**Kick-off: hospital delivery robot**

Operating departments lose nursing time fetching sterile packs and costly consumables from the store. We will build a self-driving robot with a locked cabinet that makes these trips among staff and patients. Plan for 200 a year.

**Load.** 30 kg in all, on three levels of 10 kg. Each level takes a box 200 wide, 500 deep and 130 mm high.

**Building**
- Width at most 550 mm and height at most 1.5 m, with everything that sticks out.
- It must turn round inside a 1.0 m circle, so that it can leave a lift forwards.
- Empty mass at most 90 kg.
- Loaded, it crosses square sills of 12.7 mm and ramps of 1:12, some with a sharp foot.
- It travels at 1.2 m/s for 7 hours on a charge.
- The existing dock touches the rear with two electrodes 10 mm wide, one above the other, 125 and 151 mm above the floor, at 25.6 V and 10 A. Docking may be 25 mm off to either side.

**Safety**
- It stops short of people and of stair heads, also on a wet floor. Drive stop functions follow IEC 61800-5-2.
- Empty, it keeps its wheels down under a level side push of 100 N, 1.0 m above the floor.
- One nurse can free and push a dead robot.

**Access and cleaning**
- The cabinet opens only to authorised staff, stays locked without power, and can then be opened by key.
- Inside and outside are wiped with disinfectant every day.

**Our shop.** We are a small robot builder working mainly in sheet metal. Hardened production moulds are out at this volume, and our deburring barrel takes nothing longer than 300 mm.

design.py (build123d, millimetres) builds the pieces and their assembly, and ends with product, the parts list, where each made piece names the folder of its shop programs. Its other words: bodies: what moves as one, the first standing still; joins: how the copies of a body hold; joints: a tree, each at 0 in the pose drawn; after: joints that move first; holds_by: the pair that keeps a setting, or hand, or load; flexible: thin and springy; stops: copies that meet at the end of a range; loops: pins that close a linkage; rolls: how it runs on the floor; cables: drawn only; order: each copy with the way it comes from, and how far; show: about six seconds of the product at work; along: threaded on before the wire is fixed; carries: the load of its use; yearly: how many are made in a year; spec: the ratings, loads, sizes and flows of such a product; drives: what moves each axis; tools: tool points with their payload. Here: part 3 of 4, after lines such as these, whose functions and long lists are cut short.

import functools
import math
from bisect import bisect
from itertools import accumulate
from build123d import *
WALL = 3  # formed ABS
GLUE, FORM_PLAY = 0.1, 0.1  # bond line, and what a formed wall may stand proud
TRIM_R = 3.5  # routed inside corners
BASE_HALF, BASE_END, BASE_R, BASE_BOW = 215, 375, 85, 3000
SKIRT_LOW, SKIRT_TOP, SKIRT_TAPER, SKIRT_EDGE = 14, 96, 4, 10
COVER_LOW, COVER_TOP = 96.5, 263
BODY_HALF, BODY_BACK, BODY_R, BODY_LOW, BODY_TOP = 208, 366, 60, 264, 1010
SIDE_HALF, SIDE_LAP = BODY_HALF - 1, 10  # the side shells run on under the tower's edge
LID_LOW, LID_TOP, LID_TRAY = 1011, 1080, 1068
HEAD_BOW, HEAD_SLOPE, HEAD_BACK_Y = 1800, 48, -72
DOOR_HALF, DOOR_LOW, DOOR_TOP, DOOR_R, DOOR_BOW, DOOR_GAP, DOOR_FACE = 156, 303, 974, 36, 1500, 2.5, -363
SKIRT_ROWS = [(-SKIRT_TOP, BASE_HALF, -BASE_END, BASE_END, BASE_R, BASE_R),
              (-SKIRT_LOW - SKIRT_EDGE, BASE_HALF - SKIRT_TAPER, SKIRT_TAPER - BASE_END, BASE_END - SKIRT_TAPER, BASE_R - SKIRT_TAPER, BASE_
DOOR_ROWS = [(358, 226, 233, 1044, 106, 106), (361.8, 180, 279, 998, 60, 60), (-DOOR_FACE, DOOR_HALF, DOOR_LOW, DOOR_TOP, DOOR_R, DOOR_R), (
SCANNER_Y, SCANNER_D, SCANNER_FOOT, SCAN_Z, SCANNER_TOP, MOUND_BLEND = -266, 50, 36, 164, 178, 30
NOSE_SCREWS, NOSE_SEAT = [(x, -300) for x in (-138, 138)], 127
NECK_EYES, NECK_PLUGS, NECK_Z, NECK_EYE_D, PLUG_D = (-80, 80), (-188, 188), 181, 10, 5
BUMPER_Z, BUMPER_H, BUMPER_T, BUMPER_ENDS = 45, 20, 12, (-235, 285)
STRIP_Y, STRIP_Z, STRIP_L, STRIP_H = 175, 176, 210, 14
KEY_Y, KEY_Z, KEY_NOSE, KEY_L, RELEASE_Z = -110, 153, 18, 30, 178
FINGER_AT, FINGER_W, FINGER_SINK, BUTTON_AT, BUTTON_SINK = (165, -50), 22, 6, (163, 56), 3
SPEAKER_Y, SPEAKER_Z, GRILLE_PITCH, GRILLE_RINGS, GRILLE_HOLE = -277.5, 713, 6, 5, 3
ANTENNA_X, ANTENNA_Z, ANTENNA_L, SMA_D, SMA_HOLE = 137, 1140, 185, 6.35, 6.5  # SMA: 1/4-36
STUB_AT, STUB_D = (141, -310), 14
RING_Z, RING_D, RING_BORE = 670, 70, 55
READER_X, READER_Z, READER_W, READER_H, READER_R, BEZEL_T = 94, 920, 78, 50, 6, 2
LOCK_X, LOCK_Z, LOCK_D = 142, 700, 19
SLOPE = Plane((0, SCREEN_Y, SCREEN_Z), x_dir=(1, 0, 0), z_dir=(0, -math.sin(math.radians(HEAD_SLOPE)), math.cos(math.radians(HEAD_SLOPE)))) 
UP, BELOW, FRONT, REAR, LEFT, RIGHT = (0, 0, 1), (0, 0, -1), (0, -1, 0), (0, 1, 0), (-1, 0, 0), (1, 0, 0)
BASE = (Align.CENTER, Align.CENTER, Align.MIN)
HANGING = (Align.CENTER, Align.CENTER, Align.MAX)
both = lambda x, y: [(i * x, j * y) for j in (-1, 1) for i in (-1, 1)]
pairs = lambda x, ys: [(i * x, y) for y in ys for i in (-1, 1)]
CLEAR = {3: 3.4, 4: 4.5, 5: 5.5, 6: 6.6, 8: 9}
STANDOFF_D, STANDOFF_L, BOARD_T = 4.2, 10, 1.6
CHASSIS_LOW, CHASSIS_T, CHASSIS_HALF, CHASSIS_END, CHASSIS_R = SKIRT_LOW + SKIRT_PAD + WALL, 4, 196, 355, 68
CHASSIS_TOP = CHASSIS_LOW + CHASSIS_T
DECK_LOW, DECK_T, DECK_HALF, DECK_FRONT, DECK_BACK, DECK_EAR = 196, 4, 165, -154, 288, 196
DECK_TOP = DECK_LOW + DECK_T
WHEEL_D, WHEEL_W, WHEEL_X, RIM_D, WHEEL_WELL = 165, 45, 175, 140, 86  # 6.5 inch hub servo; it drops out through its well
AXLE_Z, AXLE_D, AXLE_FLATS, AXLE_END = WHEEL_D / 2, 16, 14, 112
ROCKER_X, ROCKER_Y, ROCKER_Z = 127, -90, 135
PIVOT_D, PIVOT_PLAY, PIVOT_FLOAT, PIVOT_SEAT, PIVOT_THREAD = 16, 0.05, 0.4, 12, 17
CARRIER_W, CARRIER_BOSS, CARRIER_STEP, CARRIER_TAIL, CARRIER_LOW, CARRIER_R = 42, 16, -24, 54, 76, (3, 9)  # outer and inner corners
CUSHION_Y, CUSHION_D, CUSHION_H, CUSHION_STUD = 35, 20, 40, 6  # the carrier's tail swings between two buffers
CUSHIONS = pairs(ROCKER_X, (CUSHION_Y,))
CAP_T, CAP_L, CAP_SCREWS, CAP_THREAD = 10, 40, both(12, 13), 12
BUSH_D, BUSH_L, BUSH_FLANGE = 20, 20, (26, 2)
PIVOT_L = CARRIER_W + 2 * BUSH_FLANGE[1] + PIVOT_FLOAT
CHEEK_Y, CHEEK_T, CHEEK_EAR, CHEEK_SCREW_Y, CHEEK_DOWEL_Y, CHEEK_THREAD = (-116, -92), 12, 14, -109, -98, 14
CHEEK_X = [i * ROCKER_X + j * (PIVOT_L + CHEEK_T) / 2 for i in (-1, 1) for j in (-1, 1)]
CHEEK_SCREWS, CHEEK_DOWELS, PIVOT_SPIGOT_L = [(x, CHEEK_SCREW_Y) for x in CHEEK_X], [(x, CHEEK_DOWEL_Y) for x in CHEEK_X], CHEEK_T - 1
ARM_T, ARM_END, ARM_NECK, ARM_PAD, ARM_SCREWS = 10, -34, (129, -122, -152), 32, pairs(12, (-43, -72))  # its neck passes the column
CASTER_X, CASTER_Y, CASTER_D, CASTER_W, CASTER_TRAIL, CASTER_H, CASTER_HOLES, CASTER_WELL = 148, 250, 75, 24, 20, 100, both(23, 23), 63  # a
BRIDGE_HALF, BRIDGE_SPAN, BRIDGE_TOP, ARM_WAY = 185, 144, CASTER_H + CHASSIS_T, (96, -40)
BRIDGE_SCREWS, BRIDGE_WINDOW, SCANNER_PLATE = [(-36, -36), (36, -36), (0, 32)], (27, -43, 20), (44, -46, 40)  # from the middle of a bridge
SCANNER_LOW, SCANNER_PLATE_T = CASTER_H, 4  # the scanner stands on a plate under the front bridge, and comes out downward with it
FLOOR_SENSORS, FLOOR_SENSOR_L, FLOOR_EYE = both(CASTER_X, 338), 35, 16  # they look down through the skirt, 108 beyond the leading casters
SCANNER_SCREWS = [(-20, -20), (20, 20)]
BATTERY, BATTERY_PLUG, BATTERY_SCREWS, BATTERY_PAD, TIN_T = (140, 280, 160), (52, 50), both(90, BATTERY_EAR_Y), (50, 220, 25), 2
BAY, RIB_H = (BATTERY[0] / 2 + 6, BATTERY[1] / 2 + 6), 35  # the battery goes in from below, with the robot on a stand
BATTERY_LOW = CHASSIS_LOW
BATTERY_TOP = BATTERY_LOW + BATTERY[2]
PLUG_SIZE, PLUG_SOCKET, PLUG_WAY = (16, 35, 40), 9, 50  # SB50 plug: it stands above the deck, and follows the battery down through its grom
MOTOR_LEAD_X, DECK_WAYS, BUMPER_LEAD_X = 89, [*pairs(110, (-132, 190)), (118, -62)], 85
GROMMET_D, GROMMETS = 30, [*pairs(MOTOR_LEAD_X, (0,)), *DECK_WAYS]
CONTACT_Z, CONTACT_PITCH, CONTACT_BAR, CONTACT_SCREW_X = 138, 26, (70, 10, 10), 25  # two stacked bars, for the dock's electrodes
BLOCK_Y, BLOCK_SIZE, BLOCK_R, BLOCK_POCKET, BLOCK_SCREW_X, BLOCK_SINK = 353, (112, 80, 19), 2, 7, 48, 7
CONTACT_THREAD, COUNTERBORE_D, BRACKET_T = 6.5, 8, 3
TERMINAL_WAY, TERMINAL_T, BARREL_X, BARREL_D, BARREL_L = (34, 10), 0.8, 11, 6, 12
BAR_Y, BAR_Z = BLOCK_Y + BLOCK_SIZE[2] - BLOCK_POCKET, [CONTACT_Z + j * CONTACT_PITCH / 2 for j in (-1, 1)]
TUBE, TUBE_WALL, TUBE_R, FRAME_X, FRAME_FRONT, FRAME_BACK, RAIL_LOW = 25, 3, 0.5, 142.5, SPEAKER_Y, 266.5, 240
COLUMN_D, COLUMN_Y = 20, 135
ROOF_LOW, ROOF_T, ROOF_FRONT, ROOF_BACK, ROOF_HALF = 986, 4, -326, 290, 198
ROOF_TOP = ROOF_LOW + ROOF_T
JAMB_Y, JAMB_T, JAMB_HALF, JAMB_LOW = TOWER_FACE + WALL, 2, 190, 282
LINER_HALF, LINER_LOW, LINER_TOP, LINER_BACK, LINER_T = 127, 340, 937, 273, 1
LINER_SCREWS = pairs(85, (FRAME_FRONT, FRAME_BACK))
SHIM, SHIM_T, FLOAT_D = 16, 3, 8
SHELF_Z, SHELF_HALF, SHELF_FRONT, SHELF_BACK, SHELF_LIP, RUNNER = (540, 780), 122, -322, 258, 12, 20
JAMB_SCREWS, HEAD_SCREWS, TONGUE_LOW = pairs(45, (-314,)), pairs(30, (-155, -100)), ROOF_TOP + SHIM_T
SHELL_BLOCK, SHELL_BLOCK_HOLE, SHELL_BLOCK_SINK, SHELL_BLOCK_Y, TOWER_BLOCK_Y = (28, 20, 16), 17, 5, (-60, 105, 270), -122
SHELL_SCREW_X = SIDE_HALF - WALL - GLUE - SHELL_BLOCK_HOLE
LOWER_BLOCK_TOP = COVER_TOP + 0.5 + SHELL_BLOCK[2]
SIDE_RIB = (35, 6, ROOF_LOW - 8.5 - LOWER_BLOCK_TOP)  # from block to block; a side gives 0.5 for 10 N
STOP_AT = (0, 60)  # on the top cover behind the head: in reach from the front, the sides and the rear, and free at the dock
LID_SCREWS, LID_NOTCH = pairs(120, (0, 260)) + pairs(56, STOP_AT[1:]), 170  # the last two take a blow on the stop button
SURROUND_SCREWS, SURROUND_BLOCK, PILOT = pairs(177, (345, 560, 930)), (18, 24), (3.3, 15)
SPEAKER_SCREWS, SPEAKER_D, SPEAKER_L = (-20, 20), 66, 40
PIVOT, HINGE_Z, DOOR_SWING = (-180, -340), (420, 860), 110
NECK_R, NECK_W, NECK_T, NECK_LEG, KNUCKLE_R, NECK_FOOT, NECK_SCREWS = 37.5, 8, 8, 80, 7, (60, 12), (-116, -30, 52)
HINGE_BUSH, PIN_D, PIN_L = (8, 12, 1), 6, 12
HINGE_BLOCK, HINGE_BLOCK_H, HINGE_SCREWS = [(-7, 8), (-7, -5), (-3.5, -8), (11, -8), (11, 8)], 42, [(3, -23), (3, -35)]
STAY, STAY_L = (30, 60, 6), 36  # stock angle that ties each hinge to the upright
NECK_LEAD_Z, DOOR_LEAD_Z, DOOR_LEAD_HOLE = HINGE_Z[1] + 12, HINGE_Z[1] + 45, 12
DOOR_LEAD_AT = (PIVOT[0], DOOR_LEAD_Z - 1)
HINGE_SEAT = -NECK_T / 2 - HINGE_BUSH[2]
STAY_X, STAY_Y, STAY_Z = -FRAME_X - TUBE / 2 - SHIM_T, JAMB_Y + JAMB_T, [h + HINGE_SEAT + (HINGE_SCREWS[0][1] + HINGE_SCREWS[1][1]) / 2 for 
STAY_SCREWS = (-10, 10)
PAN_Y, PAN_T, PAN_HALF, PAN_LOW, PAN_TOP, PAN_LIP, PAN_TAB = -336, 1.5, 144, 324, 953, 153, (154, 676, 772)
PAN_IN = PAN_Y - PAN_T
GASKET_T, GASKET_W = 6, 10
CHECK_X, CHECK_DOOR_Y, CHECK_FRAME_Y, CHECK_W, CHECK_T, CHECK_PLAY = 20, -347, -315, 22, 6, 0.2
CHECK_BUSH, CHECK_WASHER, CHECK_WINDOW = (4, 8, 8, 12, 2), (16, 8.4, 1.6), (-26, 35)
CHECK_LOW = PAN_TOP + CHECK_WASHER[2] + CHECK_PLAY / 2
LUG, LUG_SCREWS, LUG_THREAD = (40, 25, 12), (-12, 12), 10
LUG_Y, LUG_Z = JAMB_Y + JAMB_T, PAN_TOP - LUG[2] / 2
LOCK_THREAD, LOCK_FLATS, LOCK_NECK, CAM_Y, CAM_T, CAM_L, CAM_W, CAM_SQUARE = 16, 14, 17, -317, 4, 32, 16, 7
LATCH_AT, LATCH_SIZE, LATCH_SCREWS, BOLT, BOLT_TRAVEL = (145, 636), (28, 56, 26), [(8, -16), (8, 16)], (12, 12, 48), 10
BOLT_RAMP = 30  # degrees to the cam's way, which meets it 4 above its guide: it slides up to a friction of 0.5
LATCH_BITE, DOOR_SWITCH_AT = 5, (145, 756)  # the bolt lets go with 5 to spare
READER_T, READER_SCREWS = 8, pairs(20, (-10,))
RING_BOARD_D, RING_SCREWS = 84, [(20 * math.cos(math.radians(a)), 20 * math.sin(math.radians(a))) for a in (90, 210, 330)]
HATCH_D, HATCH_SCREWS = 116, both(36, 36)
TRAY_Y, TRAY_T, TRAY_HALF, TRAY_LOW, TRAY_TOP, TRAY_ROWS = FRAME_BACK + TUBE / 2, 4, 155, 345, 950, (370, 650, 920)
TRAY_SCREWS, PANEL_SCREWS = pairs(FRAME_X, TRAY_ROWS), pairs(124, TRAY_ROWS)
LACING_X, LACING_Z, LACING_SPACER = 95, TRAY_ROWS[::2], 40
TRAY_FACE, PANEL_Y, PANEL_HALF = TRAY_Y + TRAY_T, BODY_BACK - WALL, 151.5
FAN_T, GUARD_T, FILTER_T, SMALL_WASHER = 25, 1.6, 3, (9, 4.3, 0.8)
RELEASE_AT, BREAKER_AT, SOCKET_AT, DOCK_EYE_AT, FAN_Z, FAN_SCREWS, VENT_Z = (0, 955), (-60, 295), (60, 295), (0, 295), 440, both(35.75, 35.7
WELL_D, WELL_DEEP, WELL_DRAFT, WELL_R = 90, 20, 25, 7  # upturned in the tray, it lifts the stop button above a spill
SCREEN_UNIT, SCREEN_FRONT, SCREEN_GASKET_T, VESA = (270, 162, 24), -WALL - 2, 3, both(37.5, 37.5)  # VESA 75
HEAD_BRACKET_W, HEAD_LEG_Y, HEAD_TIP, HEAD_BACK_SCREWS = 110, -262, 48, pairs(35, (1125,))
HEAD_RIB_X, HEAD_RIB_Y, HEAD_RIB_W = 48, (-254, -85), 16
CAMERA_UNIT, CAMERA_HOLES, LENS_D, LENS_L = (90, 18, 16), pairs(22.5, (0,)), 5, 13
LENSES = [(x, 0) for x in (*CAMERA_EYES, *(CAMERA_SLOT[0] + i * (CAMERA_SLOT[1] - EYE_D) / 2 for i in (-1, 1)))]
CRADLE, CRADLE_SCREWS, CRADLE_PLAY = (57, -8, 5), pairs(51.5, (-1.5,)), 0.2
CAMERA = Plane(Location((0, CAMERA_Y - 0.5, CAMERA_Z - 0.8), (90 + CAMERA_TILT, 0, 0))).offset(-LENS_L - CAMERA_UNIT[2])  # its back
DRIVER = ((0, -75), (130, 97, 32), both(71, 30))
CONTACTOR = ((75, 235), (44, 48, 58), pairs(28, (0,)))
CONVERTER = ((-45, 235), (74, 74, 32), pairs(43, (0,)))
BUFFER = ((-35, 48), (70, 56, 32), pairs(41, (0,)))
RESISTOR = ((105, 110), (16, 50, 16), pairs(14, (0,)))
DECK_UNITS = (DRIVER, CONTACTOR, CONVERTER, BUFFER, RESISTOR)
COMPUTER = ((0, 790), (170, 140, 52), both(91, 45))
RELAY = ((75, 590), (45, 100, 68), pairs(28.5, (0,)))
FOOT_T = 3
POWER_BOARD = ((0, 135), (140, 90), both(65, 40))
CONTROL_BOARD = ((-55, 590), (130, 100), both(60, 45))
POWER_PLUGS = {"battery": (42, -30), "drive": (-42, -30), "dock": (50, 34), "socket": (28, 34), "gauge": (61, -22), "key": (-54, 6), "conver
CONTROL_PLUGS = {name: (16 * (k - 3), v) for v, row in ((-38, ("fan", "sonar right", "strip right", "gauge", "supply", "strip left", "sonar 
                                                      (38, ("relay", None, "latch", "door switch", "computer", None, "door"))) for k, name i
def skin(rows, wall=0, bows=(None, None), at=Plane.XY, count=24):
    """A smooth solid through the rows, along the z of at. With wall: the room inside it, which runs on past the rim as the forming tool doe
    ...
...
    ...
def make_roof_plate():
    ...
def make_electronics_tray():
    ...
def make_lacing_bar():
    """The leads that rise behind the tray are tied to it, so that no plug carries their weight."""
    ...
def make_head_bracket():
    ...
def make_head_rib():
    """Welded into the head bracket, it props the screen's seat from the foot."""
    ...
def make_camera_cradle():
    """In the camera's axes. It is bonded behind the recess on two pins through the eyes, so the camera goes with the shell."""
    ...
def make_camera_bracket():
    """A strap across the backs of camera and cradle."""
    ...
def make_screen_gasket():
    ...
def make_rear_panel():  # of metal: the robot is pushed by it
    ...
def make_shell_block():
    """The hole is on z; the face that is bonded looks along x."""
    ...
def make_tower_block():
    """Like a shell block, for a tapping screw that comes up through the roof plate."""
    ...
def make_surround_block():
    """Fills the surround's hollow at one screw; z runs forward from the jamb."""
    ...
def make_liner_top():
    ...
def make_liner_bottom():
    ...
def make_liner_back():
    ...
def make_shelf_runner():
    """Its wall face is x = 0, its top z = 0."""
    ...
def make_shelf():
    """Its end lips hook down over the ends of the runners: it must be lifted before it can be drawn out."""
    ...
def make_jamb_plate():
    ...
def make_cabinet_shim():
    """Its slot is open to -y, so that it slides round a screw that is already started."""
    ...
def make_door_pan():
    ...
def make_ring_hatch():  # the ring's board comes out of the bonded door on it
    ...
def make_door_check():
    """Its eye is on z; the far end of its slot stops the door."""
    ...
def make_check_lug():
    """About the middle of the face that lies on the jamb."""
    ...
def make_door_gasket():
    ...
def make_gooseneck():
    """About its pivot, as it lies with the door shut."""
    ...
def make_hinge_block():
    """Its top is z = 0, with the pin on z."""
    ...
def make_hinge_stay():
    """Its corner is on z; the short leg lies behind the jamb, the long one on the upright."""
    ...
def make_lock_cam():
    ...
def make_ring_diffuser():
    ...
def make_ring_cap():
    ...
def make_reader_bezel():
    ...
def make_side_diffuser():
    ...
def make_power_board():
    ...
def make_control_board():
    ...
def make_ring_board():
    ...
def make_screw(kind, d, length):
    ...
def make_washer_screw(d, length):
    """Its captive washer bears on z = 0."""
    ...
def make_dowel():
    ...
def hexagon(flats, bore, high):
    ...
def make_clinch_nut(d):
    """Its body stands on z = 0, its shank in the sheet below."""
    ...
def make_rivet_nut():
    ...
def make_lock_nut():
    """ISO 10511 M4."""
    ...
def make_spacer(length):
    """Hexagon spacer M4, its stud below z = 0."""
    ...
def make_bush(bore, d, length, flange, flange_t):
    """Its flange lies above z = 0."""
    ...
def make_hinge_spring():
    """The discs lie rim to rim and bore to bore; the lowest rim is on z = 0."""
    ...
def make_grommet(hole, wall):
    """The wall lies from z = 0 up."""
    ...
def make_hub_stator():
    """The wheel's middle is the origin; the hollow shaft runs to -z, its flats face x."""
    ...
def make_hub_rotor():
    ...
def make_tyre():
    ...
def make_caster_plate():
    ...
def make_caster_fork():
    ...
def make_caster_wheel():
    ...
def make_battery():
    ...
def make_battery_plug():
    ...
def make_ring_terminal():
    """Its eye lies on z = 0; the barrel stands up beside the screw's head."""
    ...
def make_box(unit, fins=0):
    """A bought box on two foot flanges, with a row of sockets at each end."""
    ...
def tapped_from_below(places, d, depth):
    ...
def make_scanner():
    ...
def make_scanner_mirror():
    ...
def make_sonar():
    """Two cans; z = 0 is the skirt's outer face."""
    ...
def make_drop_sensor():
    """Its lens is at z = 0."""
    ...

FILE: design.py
def bumper(end):
    grown = lambda z, d: (lambda r: (z, r[1] + d, r[2] - d, r[3] + d, r[4] + d, r[5] + d))(row_at(SKIRT_ROWS, -z))
    nose = [(BUMPER_Z + k * BUMPER_H / 2, BUMPER_T * f) for k, f in ((-1, 0.6), (-0.7, 0.88), (0, 1), (0.7, 0.88), (1, 0.6))]
    with BuildPart() as edge:
        add(skin([grown(*p) for p in nose], bows=(BASE_BOW, BASE_BOW), count=9))
        add(skin([grown(BUMPER_Z + k * BUMPER_H, GLUE) for k in (-1, 1)], bows=(BASE_BOW, BASE_BOW), count=2), mode=Mode.SUBTRACT)
        half = grown(BUMPER_Z, BUMPER_T + 0.5)[1]
        add(flat(span(-half, half, end, math.copysign(2 * BASE_END, end), BUMPER_T - 1), SKIRT_TOP), mode=Mode.INTERSECT)  # rounded end caps
    return edge.part


def make_panel_part(thread, deep, *outside):
    """A switch or socket that goes into its hole from outside, where z = 0 is the panel's face."""
    with BuildPart() as part:
        add(turned((thread, -deep, 0), *outside))
        chamfer(part.edges().filter_by(GeomType.CIRCLE).sort_by(Axis.Z)[-1], 0.2 * (outside[-1][2] - outside[-1][1]))
    return part.part


def make_release_switch():
    with BuildPart() as switch:
        add(make_panel_part(16, 25, (19, 0, KEY_NOSE - 4), (12, KEY_NOSE - 4, KEY_NOSE)))
        with Locations((0, 0, KEY_NOSE)):
            Box(1.6, 7, 12, align=HANGING, mode=Mode.SUBTRACT)  # keyway
    return switch.part


def make_key():
    with BuildPart() as key:
        with Locations((0, 0, KEY_NOSE)):
            Box(2, 8, 11, align=BASE)
        with BuildSketch(Plane.YZ):
            add(span(-11, 11, KEY_NOSE + 9, KEY_NOSE + KEY_L, 8))
        extrude(amount=3, both=True)
    return key.part


def make_breaker():
    with BuildPart() as breaker:
        add(turned((12, -WALL, 7), (7, 7, 12)))
        with Locations((0, 0, -WALL)):
            Box(20, 32, 34, align=HANGING)
    return breaker.part


def make_antenna():
    """z = 0 is the wall's face; the rod stands along y."""
    with BuildPart() as antenna:
        add(turned((SMA_D, -10, 0), (12, 0, 24)))
        with Locations(Plane((0, -7, 18), z_dir=REAR)):
            Cylinder(6.5, 60, align=BASE)
            with Locations((0, 0, 60)):
                Cone(6.5, 3, ANTENNA_L - 53, align=BASE)
    return antenna.part


def make_touch_panel():
    with BuildPart() as panel:
        with BuildSketch():
            RectangleRounded(*SCREEN_UNIT[:2], 5)
        extrude(amount=SCREEN_UNIT[2])
        add(tapped_from_below(VESA, 4, 8), mode=Mode.SUBTRACT)
    return panel.part


def make_depth_camera():
    with BuildPart() as camera:
        Box(*CAMERA_UNIT, align=BASE)
        fillet(camera.edges().filter_by(Axis.Z), 5)
        with Locations([(x, y, CAMERA_UNIT[2]) for x, y in LENSES]):
            Cylinder(LENS_D / 2, LENS_L, align=BASE)
        add(tapped_from_below(CAMERA_HOLES, 3, 7), mode=Mode.SUBTRACT)
    return camera.part


def make_fingerprint_reader():
    """z = 0 is the shell's inner face."""
    with BuildPart() as reader:
        add(flat(span(1 - FINGER_W / 2, FINGER_W / 2 - 1, 2 - FINGER_W / 2, FINGER_W / 2 - 2, TRIM_R + 1), WALL + GLUE, -GLUE))
        with Locations((0, 5, -GLUE)):
            Box(FINGER_W + 3, 36, 14, align=HANGING)
    return reader.part


def make_card_reader():
    with BuildPart() as reader:
        with BuildSketch():
            RectangleRounded(READER_W + 2 * BEZEL_T, READER_H + 2 * BEZEL_T, READER_R + BEZEL_T)  # it comes out through the skin's window
        extrude(amount=READER_T)
        add(tapped_from_below(READER_SCREWS, 3, 6), mode=Mode.SUBTRACT)
    return reader.part


def make_speaker():
    with BuildPart() as speaker:
        Cylinder(SPEAKER_D / 2, SPEAKER_L, align=BASE)
        with Locations((0, 0, SPEAKER_L)):
            Cone(10, SPEAKER_D / 2 - 4, 8, align=HANGING, mode=Mode.SUBTRACT)
        add(tapped_from_below([(z, 0) for z in SPEAKER_SCREWS], 4, 8), mode=Mode.SUBTRACT)
    return speaker.part


def make_fan():
    with BuildPart() as fan:
        with BuildSketch():
            RectangleRounded(80, 80, 4)
            Circle(38, mode=Mode.SUBTRACT)
            Circle(17)
            with PolarLocations(26, 7):
                Rectangle(27, 5, rotation=15)
            add(circles(CLEAR[4], FAN_SCREWS), mode=Mode.SUBTRACT)
        extrude(amount=FAN_T)
    return fan.part


def make_fan_filter():
    with BuildPart() as mesh:
        with BuildSketch():
            RectangleRounded(80, 80, 4)
            with GridLocations(16, 16, 4, 4):
                Rectangle(14.5, 14.5, mode=Mode.SUBTRACT)
            add(circles(CLEAR[4], FAN_SCREWS), mode=Mode.SUBTRACT)
        extrude(amount=FILTER_T)
    return mesh.part


def make_fan_guard():
    with BuildPart() as guard:
        with BuildSketch():
            for r in range(38, 7, -6):
                Circle(r + GUARD_T / 2)
                Circle(r - GUARD_T / 2, mode=Mode.SUBTRACT)
            for turn in (-45, 45):
                Rectangle(2 * math.hypot(*FAN_SCREWS[0]), GUARD_T, rotation=turn)
            add(circles(8, FAN_SCREWS))
            add(circles(CLEAR[4], FAN_SCREWS), mode=Mode.SUBTRACT)
        extrude(amount=GUARD_T)
    return guard.part

def make_lock_body():
    """z = 0 is the pan's inner face, and z runs forward."""
    front = PAN_IN - DOOR_FACE + 6
    with BuildPart() as lock:
        add(turned((LOCK_THREAD, -LOCK_NECK, 0)))
        Box(LOCK_FLATS, LOCK_D, 40, mode=Mode.INTERSECT)
        add(turned((LOCK_D, 0, front)))
        chamfer(lock.edges().sort_by(Axis.Z)[-1], 2)
        Cylinder(5.53, 3 * front, mode=Mode.SUBTRACT)
    return lock.part


def make_lock_plug():
    front, seat = PAN_IN - DOOR_FACE + 6, PAN_IN - CAM_Y
    with BuildPart() as plug:
        add(turned((11, seat, front), (13, seat, -LOCK_NECK - 0.05), (13, front + 0.05, front + 0.6), (11, front, front + 0.1)))
        with Locations((0, 0, seat)):
            Box(CAM_SQUARE, CAM_SQUARE, CAM_T, align=HANGING)
        with Locations((0, 0, front)):
            Box(1.6, 8, 30, mode=Mode.SUBTRACT)
        add(turned((4, seat - CAM_T, seat + 7)), mode=Mode.SUBTRACT)
    return plug.part


BOLT_X, BOLT_Y, BOLT_TOP = LOCK_X - LATCH_AT[0], CAM_Y - 0.3 - BOLT[1], LOCK_Z - CAM_L + LATCH_BITE - LATCH_AT[1]


def make_latch_body():
    """In the robot's axes, about the middle of its foot."""
    with BuildPart() as latch:
        Box(LATCH_SIZE[0], LATCH_SIZE[2], LATCH_SIZE[1], align=(Align.CENTER, Align.MIN, Align.CENTER))
        with Locations((BOLT_X, BOLT_Y - JAMB_Y - JAMB_T + BOLT[1] / 2, BOLT_TOP - BOLT[2] - BOLT_TRAVEL)):
            Box(BOLT[0] + 0.2, BOLT[1] + 0.2, LATCH_SIZE[1], align=BASE, mode=Mode.SUBTRACT)
        with Locations([Plane((x, 0, z), z_dir=REAR) for x, z in LATCH_SCREWS]):
            Cylinder(2, 8, align=BASE, mode=Mode.SUBTRACT)
    return latch.part


def make_latch_bolt():
    y, low = BOLT_Y - JAMB_Y - JAMB_T, BOLT_TOP - BOLT[2]
    with BuildPart() as bolt:
        with BuildSketch(Plane.YZ.offset(BOLT_X)):
            Polygon((y, low), (y + BOLT[1], low), (y + BOLT[1], BOLT_TOP), (y + BOLT[1] - 0.5, BOLT_TOP), (y, BOLT_TOP - (BOLT[1] - 0.5) * math.tan(math.radians(BOLT_RAMP))), align=None)
        extrude(amount=BOLT[0] / 2, both=True)
    return bolt.part


# ---------------------------------------------------------------- where things lie
def facing(way, *points, x=None):
    return [Plane(p, x_dir=x, z_dir=way).location for p in points]


def level(places, z, way=UP):
    return facing(way, *((x, y, z) for x, y in places), x=RIGHT)


def upright(places, y, way):
    """Places on a wall, with their y upward."""
    return facing(way, *((x, y, z) for x, z in places), x=RIGHT if way == FRONT else LEFT)


def behind(place, depth):
    """The other side of a wall of that thickness."""
    return place * Pos(0, 0, -depth) * Rot(0, 180, 0)


SIDES = [Rot(0, 0, 180), Location()]  # left, right
ROCKERS = [Pos(i * ROCKER_X, 0, 0) for i in (-1, 1)]
on_pivots = lambda reach: [r * facing((i, 0, 0), (i * reach, ROCKER_Y, ROCKER_Z))[0] for r in ROCKERS for i in (-1, 1)]
HUBS = [side * facing(RIGHT, (WHEEL_X, 0, AXLE_Z), x=UP)[0] for side in SIDES]
CASTERS = level(both(CASTER_X, CASTER_Y), 0)
HINGES = [Pos(*PIVOT, h) for h in HINGE_Z]
LOCK = upright([(LOCK_X, LOCK_Z)], PAN_IN, FRONT)[0]
LATCH = Pos(LATCH_AT[0], JAMB_Y + JAMB_T, LATCH_AT[1])
SCREEN = SLOPE.offset(SCREEN_FRONT - SCREEN_UNIT[2]).location
KEY = on_cover_side(KEY_Y, KEY_Z).location
BUTTONS = [on_slope(*BUTTON_AT, FORM_PLAY - BUTTON_SINK).location, on_cover_side(KEY_Y, RELEASE_Z).location]
WELL = level([STOP_AT], LID_TRAY + GLUE)[0]
STOP = WELL * Pos(0, 0, WELL_DEEP)
BREAKER, SOCKET, DOCK_EYE, RELEASE = upright([BREAKER_AT, SOCKET_AT, DOCK_EYE_AT, RELEASE_AT], BODY_BACK, REAR)
DROP_EYES = [drop_beam(x).location for x in NECK_EYES]
FLOOR_EYES = level(FLOOR_SENSORS, CHASSIS_LOW, BELOW)
DOOR_SWITCH = upright([DOOR_SWITCH_AT], JAMB_Y, FRONT)[0]
ANTENNAS = upright(pairs(ANTENNA_X, (ANTENNA_Z,)), HEAD_BACK_Y, REAR)
STRIP_X = on_cover_side(STRIP_Y, STRIP_Z).origin.X - 2 * WALL + 0.6
STRIPS = [facing((i, 0, 0), (i * STRIP_X, STRIP_Y, STRIP_Z), x=REAR)[0] for i in (-1, 1)]
SIDE_BLOCKS = [Location((i * SHELL_SCREW_X, y, z), (turn, 0, 90 - 90 * i)) for i in (-1, 1) for z, turn in ((ROOF_TOP, 0), (LOWER_BLOCK_TOP, 180)) for y in SHELL_BLOCK_Y]
POWER_AT = level([POWER_BOARD[0]], DECK_LOW + STANDOFF_L)[0]
CONTROL_AT = upright([CONTROL_BOARD[0]], TRAY_Y + STANDOFF_L, REAR)[0]
RING_AT = upright([(0, RING_Z)], PAN_Y + PAN_T - STANDOFF_L, FRONT)[0]
CHECK_PINS = level([(CHECK_X, CHECK_FRAME_Y), (CHECK_X, CHECK_DOOR_Y)], PAN_TOP)
STAY_PLACES = facing(LEFT, *((STAY_X + SHIM_T, FRAME_FRONT, h + z) for h in STAY_Z for z in STAY_SCREWS), x=UP)
SHELF_Y = (SHELF_FRONT + SHELF_BACK) / 2
on = lambda place, holes, z=0: [place * Pos(x, y, z) for x, y in holes]
NOSE_SPACER, COVER_SPACER, LID_SPACER, PANEL_SPACER = NOSE_SEAT - WALL - BRIDGE_TOP, COVER_TOP - WALL - DECK_TOP, LID_TRAY - WALL - ROOF_TOP, PANEL_Y - TRAY_FACE

# Name: standard, thread, length, and the seat of each head. Machine screws get thread lock; those that touch plastic, which it cracks, a nylon patch.
SCREWS = {
    "Caster screw": ("ISO7380", 6, 12, [c * p for c in CASTERS for p in level(CASTER_HOLES, CASTER_H - 4, BELOW)]),
    "Cheek foot screw": ("ISO7380", 6, 16, level(CHEEK_SCREWS, CHASSIS_LOW, BELOW)),
    "Cheek top screw": ("ISO7380", 6, 16, level(CHEEK_SCREWS, DECK_TOP)),
    "Pin screw": ("CAPTIVE", 6, 16, on_pivots(PIVOT_L / 2 + CHEEK_T)),
    "Arm screw": ("ISO4762", 5, 20, [r * p for r in ROCKERS for p in level(ARM_SCREWS, CASTER_H, BELOW)]),
    "Column screw": ("ISO7380", 8, 20, level(both(FRAME_X, COLUMN_Y), CHASSIS_LOW, BELOW)),
    "Frame bolt": ("ISO4762", 8, 60, level(both(FRAME_X, COLUMN_Y), RAIL_LOW + TUBE_WALL)),
    "Axle cap screw": ("ISO4762", 5, 20, [side * p for side in SIDES for p in level(about((ROCKER_X, 0), CAP_SCREWS), AXLE_Z - AXLE_FLATS / 2 - CAP_T, BELOW)]),
    "Battery screw": ("ISO7380", 4, 8, level(BATTERY_SCREWS, BATTERY_LOW - TIN_T, BELOW)),
    "Scanner screw": ("ISO7380", 3, 8, level(about((0, SCANNER_Y), SCANNER_SCREWS), SCANNER_LOW - SCANNER_PLATE_T, BELOW)),
    "Scanner plate screw": ("ISO7380", 4, 8, level(about((0, -CASTER_Y), BRIDGE_SCREWS), SCANNER_LOW - SCANNER_PLATE_T, BELOW)),
    "Contact bracket screw": ("ISO7380", 4, 8, level(contact_feet(), BRIDGE_TOP + CHASSIS_T)),
    "Terminal screw": ("ISO7380", 4, 6, upright([(0, z) for z in BAR_Z], BAR_Y - TERMINAL_T, FRONT)),
    "Contact screw": ("ISO7380", 4, 16, upright(about((0, CONTACT_Z), both(CONTACT_SCREW_X, CONTACT_PITCH / 2)), BLOCK_Y, FRONT)),
    "Contact block screw": ("ISO4762", 4, 16, upright(pairs(BLOCK_SCREW_X, (CONTACT_Z,)), BLOCK_Y + BLOCK_SIZE[2] - BLOCK_SINK, REAR)),
    "Deck unit screw": ("ISO7380", 4, 8, level(screws_of(*DECK_UNITS), DECK_TOP + FOOT_T)),
    "Tray unit screw": ("ISO7380", 4, 8, upright(screws_of(COMPUTER) + screws_of(RELAY), TRAY_FACE + FOOT_T, REAR)),
    "Board screw": ("ISO7380", 3, 8, on(POWER_AT, POWER_BOARD[2], BOARD_T) + on(CONTROL_AT, CONTROL_BOARD[2], BOARD_T) + on(RING_AT, RING_SCREWS, BOARD_T)),
    "Skirt screw": ("ISO7380", 4, 8, [p.offset(FORM_PLAY).location for p in skirt_seats()]),
    "Nose screw": ("ISO7380", 4, 8, level(NOSE_SCREWS, NOSE_SEAT + FORM_PLAY)),
    "Cover screw": ("ISO4762", 4, 10, level(pairs(SHELL_SCREW_X, SHELL_BLOCK_Y), COVER_TOP)),  # the side shells' lower blocks sit over these heads
    "Speaker screw": ("ISO7380", 4, 8, [p for i in (-1, 1) for z in SPEAKER_SCREWS for p in facing((-i, 0, 0), (i * (FRAME_X + TUBE / 2 - TUBE_WALL), SPEAKER_Y, SPEAKER_Z + z))]),
    "Liner screw": ("CAPTIVE", 4, 8, level(LINER_SCREWS, LINER_LOW - TUBE_WALL, BELOW)),
    "Jamb screw": ("CAPTIVE", 4, 12, level(JAMB_SCREWS, TONGUE_LOW + JAMB_T)),
    "Hinge block screw": ("ISO4762", 4, 16, [p for h in HINGE_Z for p in upright(about((PIVOT[0], h + HINGE_SEAT), HINGE_SCREWS), STAY_Y + STAY[2], REAR)]),
    "Stay screw": ("CAPTIVE", 4, 20, [p * Pos(0, 0, SHIM_T + STAY[2]) for p in STAY_PLACES]),
    "Lug screw": ("ISO7380", 4, 10, upright([(CHECK_X + x, LUG_Z) for x in LUG_SCREWS], JAMB_Y, FRONT)),
    "Check screw": ("ISO7380", 4, 16, [p * Pos(0, 0, CHECK_BUSH[2] + CHECK_BUSH[4]) for p in CHECK_PINS]),
    "Hatch screw": ("ISO7380", 3, 6, upright(about((0, RING_Z), HATCH_SCREWS), PAN_Y + PAN_T, REAR)),
    "Tray screw": ("ISO7380", 4, 16, upright(TRAY_SCREWS, TRAY_FACE, REAR)),
    "Lacing screw": ("ISO7380", 4, 8, upright(pairs(LACING_X, LACING_Z), TRAY_FACE + LACING_SPACER + TIN_T, REAR)),
    "Latch screw": ("ISO7380", 4, 8, upright(about(LATCH_AT, LATCH_SCREWS), JAMB_Y, FRONT)),
    "Gooseneck screw": ("ISO7380", 4, 10, upright([(x, h) for h in HINGE_Z for x in NECK_SCREWS], PAN_Y, REAR)),
    "Reader screw": ("ISO7380", 3, 6, upright(about((READER_X, READER_Z), READER_SCREWS), PAN_Y, REAR)),
    "Cam screw": ("ISO7380", 4, 8, upright([(LOCK_X, LOCK_Z)], CAM_Y + CAM_T + SMALL_WASHER[2], REAR)),
    "Screen screw": ("ISO7380", 4, 8, [behind(p, BRACKET_T) for p in on(SCREEN, VESA)]),
    "Head bracket screw": ("ISO7380", 4, 8, level(HEAD_SCREWS, ROOF_TOP + BRACKET_T)),
    "Camera screw": ("ISO7380", 3, 8, [behind(p, TIN_T) for p in on(CAMERA.location, CAMERA_HOLES)]),
    "Camera bracket screw": ("TAPPING", 4.2, 13, [behind(p, TIN_T) for p in on(CAMERA.location, CRADLE_SCREWS)]),
    "Block screw": ("ISO4762", 4, 16, [p * Pos(0, 0, SHELL_BLOCK[2] - SHELL_BLOCK_SINK) for p in SIDE_BLOCKS if p.position.Z > ROOF_LOW]),
    "Tower screw": ("TAPPING", 4.2, 16, [behind(p, ROOF_T) for p in tower_blocks()]),
    "Surround screw": ("TAPPING", 4.2, 13, upright(SURROUND_SCREWS, JAMB_Y + JAMB_T, REAR)),
    "Lid screw": ("ISO7380", 4, 10, level(LID_SCREWS, LID_TRAY + SMALL_WASHER[2])),  # on sealing washers, so that the tray holds a spill
    "Head back screw": ("ISO7380", 4, 8, upright(HEAD_BACK_SCREWS, HEAD_BACK_Y, REAR)),
    "Fan screw": ("ISO7380", 4, 40, upright(about((0, FAN_Z), FAN_SCREWS), BODY_BACK + FILTER_T, REAR)),
    "Panel screw": ("ISO7380", 4, 8, upright(PANEL_SCREWS, BODY_BACK, REAR)),
}


def laid(shape, places):
    return [place * shape for place in places]


def screws(name):
    kind, d, length, places = SCREWS[name]
    return laid(make_washer_screw(d, length) if kind == "CAPTIVE" else make_screw(kind, d, length), places)


if __name__ == "__main__":
    along_y = lambda y, z: facing(REAR, *((x, y, z) for x in (-FRAME_X, FRAME_X)), x=UP)
    along_x = lambda z, inset=0: facing(RIGHT, *((0, y, z) for y in (FRAME_FRONT + inset, FRAME_BACK - inset)), x=UP)
    assembly = Compound(children=[
        make_chassis_plate(),  # Chassis plate-1
        Location((0, CASTER_Y, 0), (0, 0, 180)) * make_caster_bridge(),  # Caster bridge-1
        Pos(0, -CASTER_Y, 0) * make_nose_bridge(),  # Nose bridge-1
        *laid(make_bay_rib(), level(pairs(BAY[0] + CHASSIS_T, (0,)), CHASSIS_TOP)),  # Bay rib
        *laid(make_clinch_nut(6), [c * p for c in CASTERS[2:] for p in level(CASTER_HOLES, BRIDGE_TOP)]),  # Caster nut
        *laid(make_caster_plate(), CASTERS),  # Caster plate
        *laid(make_caster_fork(), CASTERS),  # Caster fork
        *laid(make_caster_wheel(), [c * facing(RIGHT, (0, CASTER_TRAIL, CASTER_D / 2))[0] for c in CASTERS]),  # Caster wheel
        *laid(make_panel_part(12, FLOOR_SENSOR_L, (15, 0, 1.5)), FLOOR_EYES),  # Floor sensor
        *laid(make_column(), level(both(FRAME_X, COLUMN_Y), CHASSIS_TOP)),  # Column
        *laid(make_rocker_cheek(), [Pos(x, 0, 0) for x in CHEEK_X]),  # Rocker cheek
        *laid(make_dowel(), level(CHEEK_DOWELS, CHASSIS_LOW)),  # Cheek dowel
        *laid(make_rocker_pin(), [r * facing(RIGHT, (-PIVOT_L / 2, ROCKER_Y, ROCKER_Z))[0] for r in ROCKERS]),  # Rocker pin
        *laid(turned((6, -CUSHION_STUD, 0), (CUSHION_D, 0, CUSHION_H)), level(CUSHIONS, CHASSIS_TOP) + level(CUSHIONS, DECK_LOW, BELOW)),  # Rocker buffer
        *laid(make_wheel_carrier(), ROCKERS),  # Wheel carrier
        *laid(make_bush(PIVOT_D, BUSH_D, BUSH_L, *BUSH_FLANGE), on_pivots(CARRIER_W / 2)),  # Rocker bush
        *laid(make_rocker_arm(), [Location((0, 0, CASTER_H + ARM_T / 2), (0, turn, 0)) for turn in (180, 0)]),  # Rocker arm
        *laid(make_axle_cap(), [side * Pos(ROCKER_X, 0, AXLE_Z - AXLE_FLATS / 2 - CAP_T) for side in SIDES]),  # Axle cap
        *laid(make_hub_stator(), HUBS),  # Hub motor stator
        *laid(make_hub_rotor(), HUBS),  # Hub motor rotor
        *laid(make_tyre(), HUBS),  # Tyre
        make_battery_tray(),  # Battery tray-1
        Pos(0, 0, BATTERY_LOW) * make_battery(),  # Battery-1
        Pos(*BATTERY_PLUG, BATTERY_TOP + PLUG_SOCKET) * make_battery_plug(),  # Battery plug-1
        Pos(0, 0, DECK_LOW - BATTERY_PAD[2]) * make_battery_pad(),  # Battery pad-1
        Pos(0, -CASTER_Y, SCANNER_LOW - SCANNER_PLATE_T) * make_scanner_plate(),  # Scanner plate-1
        Pos(0, SCANNER_Y, SCANNER_LOW) * make_scanner(),  # Laser scanner-1
        Pos(0, SCANNER_Y, SCANNER_LOW) * make_scanner_mirror(),  # Mirror rotor-1
        make_contact_bracket(),  # Contact bracket-1
        upright([(0, CONTACT_Z)], BLOCK_Y, REAR)[0] * make_contact_block(),  # Contact block-1
        *laid(make_contact_bar(), upright([(0, z) for z in BAR_Z], BAR_Y, REAR)),  # Contact bar
        *laid(make_ring_terminal(), upright([(0, z) for z in BAR_Z], BAR_Y, FRONT)),  # Ring terminal
        make_deck_plate(),  # Deck plate-1
        *laid(make_grommet(GROMMET_D, DECK_T), level(GROMMETS, DECK_LOW)),  # Deck grommet
        Pos(*BATTERY_PLUG, DECK_LOW) * make_grommet(PLUG_WAY, DECK_T),  # Plug grommet-1
        Pos(*DRIVER[0], DECK_TOP) * make_box(DRIVER),  # Motor driver-1
        Pos(*CONTACTOR[0], DECK_TOP) * make_box(CONTACTOR),  # Contactor-1
        Pos(*CONVERTER[0], DECK_TOP) * make_box(CONVERTER, 7),  # Converter-1
        Pos(*BUFFER[0], DECK_TOP) * make_box(BUFFER),  # Brake buffer-1
        Pos(*RESISTOR[0], DECK_TOP) * make_box(RESISTOR),  # Brake resistor-1
        POWER_AT * make_power_board(),  # Power board-1
        *laid(ring(STANDOFF_D, 3, STANDOFF_L), on(POWER_AT, POWER_BOARD[2], -STANDOFF_L) + on(CONTROL_AT, CONTROL_BOARD[2], -STANDOFF_L) + on(RING_AT, RING_SCREWS, -STANDOFF_L)),  # Standoff
        *laid(make_spacer(NOSE_SPACER), level(NOSE_SCREWS, BRIDGE_TOP)),  # Nose spacer
        *laid(make_spacer(COVER_SPACER), level(pairs(SHELL_SCREW_X, SHELL_BLOCK_Y), DECK_TOP)),  # Cover spacer
        make_skirt(),  # Skirt-1
        bumper(BUMPER_ENDS[0]),  # Front bumper-1
        bumper(BUMPER_ENDS[1]),  # Rear bumper-1
        *laid(make_sonar(), [p.location for p in sonar_planes()]),  # Ultrasonic sensor
        make_base_cover(),  # Base cover-1
        *laid(make_side_diffuser(), STRIPS),  # Side diffuser
        *laid(flat(span(-100, 100, -5, 5), 2, -2), STRIPS),  # LED strip
        *laid(turned((PLUG_D + 0.8, -WALL - 1.5, -WALL), (PLUG_D, -WALL, 0), (PLUG_D + 1.5, 0, 1)), [on_neck(x).location for x in NECK_PLUGS]),  # Blanking plug
        *laid(make_sensor_holder(), DROP_EYES),  # Sensor holder
        *laid(make_drop_sensor(), DROP_EYES),  # Drop sensor
        KEY * make_panel_part(16, 25, (19, 0, KEY_NOSE - 4), (15, KEY_NOSE - 4, KEY_NOSE)),  # Key switch-1
        KEY * make_key(),  # Key-1
        BUTTONS[0] * make_panel_part(16, 25, (18, 0, 2), (12, 2, 5)),  # Push button-1
        BUTTONS[1] * make_release_switch(),  # Release switch-1
        RELEASE * make_panel_part(16, 25, (18, 0, 2)),  # Release button-1
        *laid(hexagon(19, 16, 3), [behind(p, t) for p, t in ((KEY, WALL), (BUTTONS[0], WALL + FORM_PLAY), (BUTTONS[1], WALL), (SOCKET, WALL), (LOCK, PAN_T), (DOCK_EYE, WALL), (RELEASE, WALL))]),  # Nut M16
        *laid(make_riser(), level(both(FRAME_X, COLUMN_Y), DECK_TOP)),  # Riser
        *laid(make_bottom_rail(), along_y(RAIL_MID, RAIL_LOW + TUBE / 2)),  # Bottom rail
        *laid(make_top_rail(), along_y(RAIL_MID, ROOF_LOW - TUBE / 2)),  # Top rail
        *laid(make_floor_rail(), along_x(LINER_LOW - TUBE / 2)),  # Floor rail
        *laid(make_cross_rail(), along_x(ROOF_LOW - TUBE / 2, 2 * TUBE)),  # Cross rail
        *laid(make_front_upright(), [Location((i * FRAME_X, FRAME_FRONT, UPRIGHT_MID), (0, 0, 90 - 90 * i)) for i in (-1, 1)]),  # Front upright
        *laid(make_rear_upright(), level(pairs(FRAME_X, (FRAME_BACK,)), UPRIGHT_MID)),  # Rear upright
        make_roof_plate(),  # Roof plate-1
        *laid(make_rivet_nut(), STAY_PLACES + upright(TRAY_SCREWS, TRAY_Y, REAR)),  # Rivet nut
        *laid(make_speaker(), [facing((i, 0, 0), (i * (FRAME_X + TUBE / 2), SPEAKER_Y, SPEAKER_Z), x=UP)[0] for i in (-1, 1)]),  # Speaker
        make_liner_bottom(),  # Liner bottom-1
        make_liner_top(),  # Liner top-1
        make_liner_back(),  # Liner back-1
        make_jamb_plate(),  # Jamb plate-1
        upright([DOOR_LEAD_AT], JAMB_Y, REAR)[0] * make_grommet(DOOR_LEAD_HOLE, JAMB_T),  # Jamb grommet-1
        *laid(make_shelf_runner(), [Location((i * (LINER_HALF - LINER_T), SHELF_Y, z), (0, 0, 90 - 90 * i)) for i in (-1, 1) for z in SHELF_Z]),  # Shelf runner
        *laid(make_shelf(), [Pos(0, SHELF_Y, z) for z in SHELF_Z]),  # Shelf
        *laid(make_hinge_stay(), [Location((STAY_X, STAY_Y, z), (0, 180, 0)) for z in STAY_Z]),  # Hinge stay
        *laid(make_cabinet_shim(), STAY_PLACES + level(JAMB_SCREWS, ROOF_TOP)),  # Cabinet shim
        *laid(make_hinge_block(), [h * Pos(0, 0, HINGE_SEAT) for h in HINGES]),  # Hinge block
        Pos(CHECK_X, LUG_Y, LUG_Z) * make_check_lug(),  # Check lug-1
        Pos(CHECK_X, CHECK_DOOR_Y, CHECK_LOW) * make_door_check(),  # Door check-1
        *laid(ring(*CHECK_WASHER), CHECK_PINS),  # Check washer
        *laid(make_bush(*CHECK_BUSH), [p * Pos(0, 0, CHECK_BUSH[2]) for p in CHECK_PINS]),  # Check bush
        *laid(make_clinch_nut(4), [behind(CHECK_PINS[1], PAN_T), *upright(HEAD_BACK_SCREWS, HEAD_BACK_Y - WALL - BRACKET_T, FRONT)]),  # Clinch nut
        *laid(make_clinch_nut(4), level(LINER_SCREWS, LINER_LOW + LINER_T)),  # Liner nut
        *laid(turned((5, -9.5, 0), (PIN_D - 0.02, 0, PIN_L), (10, PIN_L, PIN_L + 4.5)), [h * Pos(0, 0, HINGE_SEAT) for h in HINGES]),  # Hinge pin
        *laid(make_hinge_spring(), [h * Pos(0, 0, NECK_T / 2) for h in HINGES]),  # Hinge spring
        LATCH * make_latch_body(),  # Latch body-1
        LATCH * make_latch_bolt(),  # Latch bolt-1
        DOOR_SWITCH * make_panel_part(12, 20, (15, 0, 1.5), (6, 1.5, JAMB_Y - PAN_Y)),  # Door switch-1
        *laid(hexagon(14, 12, 3), [behind(DOOR_SWITCH, JAMB_T), BREAKER, *(behind(p, CHASSIS_T) for p in FLOOR_EYES)]),  # Nut M12
        make_door_pan(),  # Door pan-1
        make_door_skin(),  # Door skin-1
        Plane.XZ.offset(-PAN_Y - GASKET_T).location * make_door_gasket(),  # Door gasket-1
        *laid(make_gooseneck(), HINGES),  # Gooseneck
        *laid(make_bush(PIN_D, HINGE_BUSH[0], NECK_T, *HINGE_BUSH[1:]), [behind(h, NECK_T / 2) for h in HINGES]),  # Hinge bush
        upright([(0, RING_Z)], PAN_Y + PAN_T, FRONT)[0] * make_ring_hatch(),  # Ring hatch-1
        *laid(make_clinch_nut(3), upright(about((0, RING_Z), HATCH_SCREWS), PAN_IN, FRONT)),  # Hatch nut
        RING_AT * make_ring_board(),  # Ring board-1
        upright([(0, RING_Z)], WALL - DOOR_ROWS[-1][0], FRONT)[0] * make_ring_diffuser(),  # Ring diffuser-1
        upright([(0, RING_Z)], WALL - DOOR_ROWS[-1][0], FRONT)[0] * make_ring_cap(),  # Ring cap-1
        upright([(READER_X, READER_Z)], PAN_IN, FRONT)[0] * make_card_reader(),  # Card reader-1

        upright([(READER_X, READER_Z)], PAN_IN - READER_T, FRONT)[0] * make_reader_bezel(),  # Reader bezel-1
        LOCK * make_lock_body(),  # Lock body-1
        LOCK * make_lock_plug(),  # Lock plug-1
        upright([(LOCK_X, LOCK_Z)], CAM_Y + CAM_T, FRONT)[0] * make_lock_cam(),  # Lock cam-1
        upright([(LOCK_X, LOCK_Z)], CAM_Y + CAM_T, REAR)[0] * ring(*SMALL_WASHER),  # Cam washer-1
        make_head_bracket(),  # Head bracket-1
        *laid(make_head_rib(), level(pairs(HEAD_RIB_X, (0,)), 0)),  # Head rib
        SCREEN * make_touch_panel(),  # Touch panel-1
        SLOPE.offset(SCREEN_FRONT).location * make_screen_gasket(),  # Screen gasket-1
        CAMERA.location * make_camera_cradle(),  # Camera cradle-1
        CAMERA.location * make_camera_bracket(),  # Camera bracket-1
        CAMERA.location * make_depth_camera(),  # Depth camera-1
        make_tower_shell(),  # Tower shell-1
        HOOD.location * make_chin_hood(),  # Chin hood-1
        on_slope(*FINGER_AT, -FINGER_SINK - WALL).location * make_fingerprint_reader(),  # Fingerprint reader-1
        STUB.location * turned((STUB_D - GLUE, -10, 13)),  # Stub antenna-1
        *laid(make_tower_block(), tower_blocks()),  # Tower block
        *laid(make_shell_block(), SIDE_BLOCKS),  # Shell block
        make_door_surround(),  # Door surround-1
        *laid(make_surround_block(), [facing(FRONT, (x, JAMB_Y, z), x=(x, 0, 0))[0] for x, z in SURROUND_SCREWS]),  # Surround block
        make_electronics_tray(),  # Electronics tray-1
        upright([COMPUTER[0]], TRAY_FACE, REAR)[0] * make_box(COMPUTER, 15),  # Computer-1
        upright([RELAY[0]], TRAY_FACE, REAR)[0] * make_box(RELAY),  # Safety relay-1
        CONTROL_AT * make_control_board(),  # Control board-1
        *laid(make_spacer(PANEL_SPACER), upright(PANEL_SCREWS, TRAY_FACE, REAR)),  # Panel spacer
        *laid(make_spacer(LACING_SPACER), upright(pairs(LACING_X, LACING_Z), TRAY_FACE, REAR)),  # Lacing spacer
        *laid(make_lacing_bar(), upright([(0, z) for z in LACING_Z], TRAY_FACE + LACING_SPACER, REAR)),  # Lacing bar
        *laid(make_spacer(LID_SPACER), level(LID_SCREWS, ROOF_TOP)),  # Lid spacer
        *laid(make_side_shell(), [Location((0, 0, (BODY_LOW + BODY_TOP) / 2), (0, turn, 0)) for turn in (180, 0)]),  # Side shell
        *laid(make_side_rib(), [Pos(i * (SIDE_HALF - WALL - GLUE - SIDE_RIB[0] / 2), y, LOWER_BLOCK_TOP + GLUE) for i in (-1, 1) for y in SHELL_BLOCK_Y]),  # Side rib
        make_top_cover(),  # Top cover-1
        *laid(ring(*SMALL_WASHER), level(LID_SCREWS, LID_TRAY)),  # Lid washer
        make_head_back(),  # Head back-1
        *laid(make_antenna(), ANTENNAS),  # Antenna
        *laid(hexagon(8, SMA_D, 2), [behind(p, WALL) for p in ANTENNAS]),  # Antenna nut
        make_rear_panel(),  # Rear panel-1
        WELL * make_stop_well(),  # Stop well-1
        STOP * make_panel_part(22, 45, (29, 0, 6), (18, 6, 14), (40, 14, 26)),  # Emergency stop button-1
        behind(STOP, WALL) * hexagon(27, 22, 5),  # Nut M22-1
        BREAKER * make_breaker(),  # Circuit breaker-1
        SOCKET * make_panel_part(16, 18, (19, 0, 3), (15, 3, 8)),  # Charge socket-1
        DOCK_EYE * make_panel_part(16, 25, (19, 0, 3), (10, 3, 4)),  # Dock camera-1
        upright([(0, FAN_Z)], BODY_BACK, REAR)[0] * make_fan_filter(),  # Fan filter-1
        upright([(0, FAN_Z)], PANEL_Y, FRONT)[0] * make_fan(),  # Fan-1
        upright([(0, FAN_Z)], PANEL_Y - FAN_T, FRONT)[0] * make_fan_guard(),  # Fan guard-1
        *laid(make_lock_nut(), upright(about((0, FAN_Z), FAN_SCREWS), PANEL_Y - FAN_T - GUARD_T, FRONT)),  # Fan nut
        *screws("Caster screw"),  # Caster screw
        *screws("Cheek foot screw"),  # Cheek foot screw
        *screws("Cheek top screw"),  # Cheek top screw
        *screws("Pin screw"),  # Pin screw
        *screws("Arm screw"),  # Arm screw
        *screws("Column screw"),  # Column screw
        *screws("Frame bolt"),  # Frame bolt
        *screws("Axle cap screw"),  # Axle cap screw
        *screws("Battery screw"),  # Battery screw
        *screws("Scanner screw"),  # Scanner screw
        *screws("Scanner plate screw"),  # Scanner plate screw
        *screws("Contact bracket screw"),  # Contact bracket screw
        *screws("Contact screw"),  # Contact screw
        *screws("Contact block screw"),  # Contact block screw
        *screws("Deck unit screw"),  # Deck unit screw
        *screws("Tray unit screw"),  # Tray unit screw
        *screws("Board screw"),  # Board screw
        *screws("Skirt screw"),  # Skirt screw
        *screws("Nose screw"),  # Nose screw
        *screws("Cover screw"),  # Cover screw
        *screws("Speaker screw"),  # Speaker screw
        *screws("Liner screw"),  # Liner screw
        *screws("Jamb screw"),  # Jamb screw
        *screws("Hinge block screw"),  # Hinge block screw
        *screws("Stay screw"),  # Stay screw
        *screws("Terminal screw"),  # Terminal screw
        *screws("Lug screw"),  # Lug screw
        *screws("Check screw"),  # Check screw
        *screws("Hatch screw"),  # Hatch screw
        *screws("Tray screw"),  # Tray screw
        *screws("Lacing screw"),  # Lacing screw
        *screws("Latch screw"),  # Latch screw
        *screws("Gooseneck screw"),  # Gooseneck screw
        *screws("Reader screw"),  # Reader screw
        *screws("Cam screw"),  # Cam screw
        *screws("Screen screw"),  # Screen screw
        *screws("Head bracket screw"),  # Head bracket screw
        *screws("Camera screw"),  # Camera screw
        *screws("Camera bracket screw"),  # Camera bracket screw
        *screws("Block screw"),  # Block screw
        *screws("Tower screw"),  # Tower screw
        *screws("Surround screw"),  # Surround screw
        *screws("Lid screw"),  # Lid screw
        *screws("Head back screw"),  # Head back screw
        *screws("Fan screw"),  # Fan screw
        *screws("Panel screw"),  # Panel screw
    ])


# ---------------------------------------------------------------- harness
def lead(d, *corners, finish="black rubber", first="frame", moving=1):
    """A cable along straight runs with round corners. Its first points lie on the body first."""
    corners = [Vector(c) for c in corners]
    ways = [(b - a).normalized() for a, b in zip(corners, corners[1:])]
    points = [(corners[0], ways[0])]
    for corner, into, out in zip(corners[1:], ways, ways[1:]):
        reach = (3 * d + 1) * math.tan(math.radians(into.get_angle(out)) / 2) + 0.5
        points += [(corner - into * reach, into), (corner + out * reach, out)]
    points.append((corners[-1], ways[-1]))
    return {"d": d, "finish": finish, "through": [[first if k < moving else "frame", [round(v, 2) for v in p], [round(v, 3) for v in way]] for k, (p, way) in enumerate(points)]}


LANE_Y, LANE_Z, SIDE_X, ROOF_Z = 318, 280, 162, ROOF_TOP + 12
DRIVER_TOP, CONTACTOR_TOP, CONVERTER_TOP, BUFFER_TOP, RESISTOR_TOP = (DECK_TOP + unit[1][2] for unit in DECK_UNITS)
spot = lambda place, *p: tuple((place * Pos(*p)).position)


def down_to(x, y, z, lane=LANE_Z):
    return [(x, y, lane), (x, y, z)]


def power_plug(name, dx=0, lane=LANE_Z):
    x, y, z = spot(POWER_AT, *POWER_PLUGS[name], BOARD_T)
    return down_to(x + dx, y, z, lane)


def control_plug(name, start=LANE_Z):
    x, y, z = spot(CONTROL_AT, *CONTROL_PLUGS[name], BOARD_T)
    return [(x, LANE_Y, start), (x, LANE_Y, z), (x, y, z)]


def socket_of(unit, x, start, row=0):
    (_, z), (_, l, h), _ = unit
    y = TRAY_FACE + h / 2 - 4.5 * row
    return [(x, y, start), (x, y, z + math.copysign(l / 2 + 6, start - z))]


def deck_way(k, dx, dy, start):
    x, y = DECK_WAYS[k]
    return [(x + dx, y + dy, start), (x + dx, y + dy, LANE_Z)]
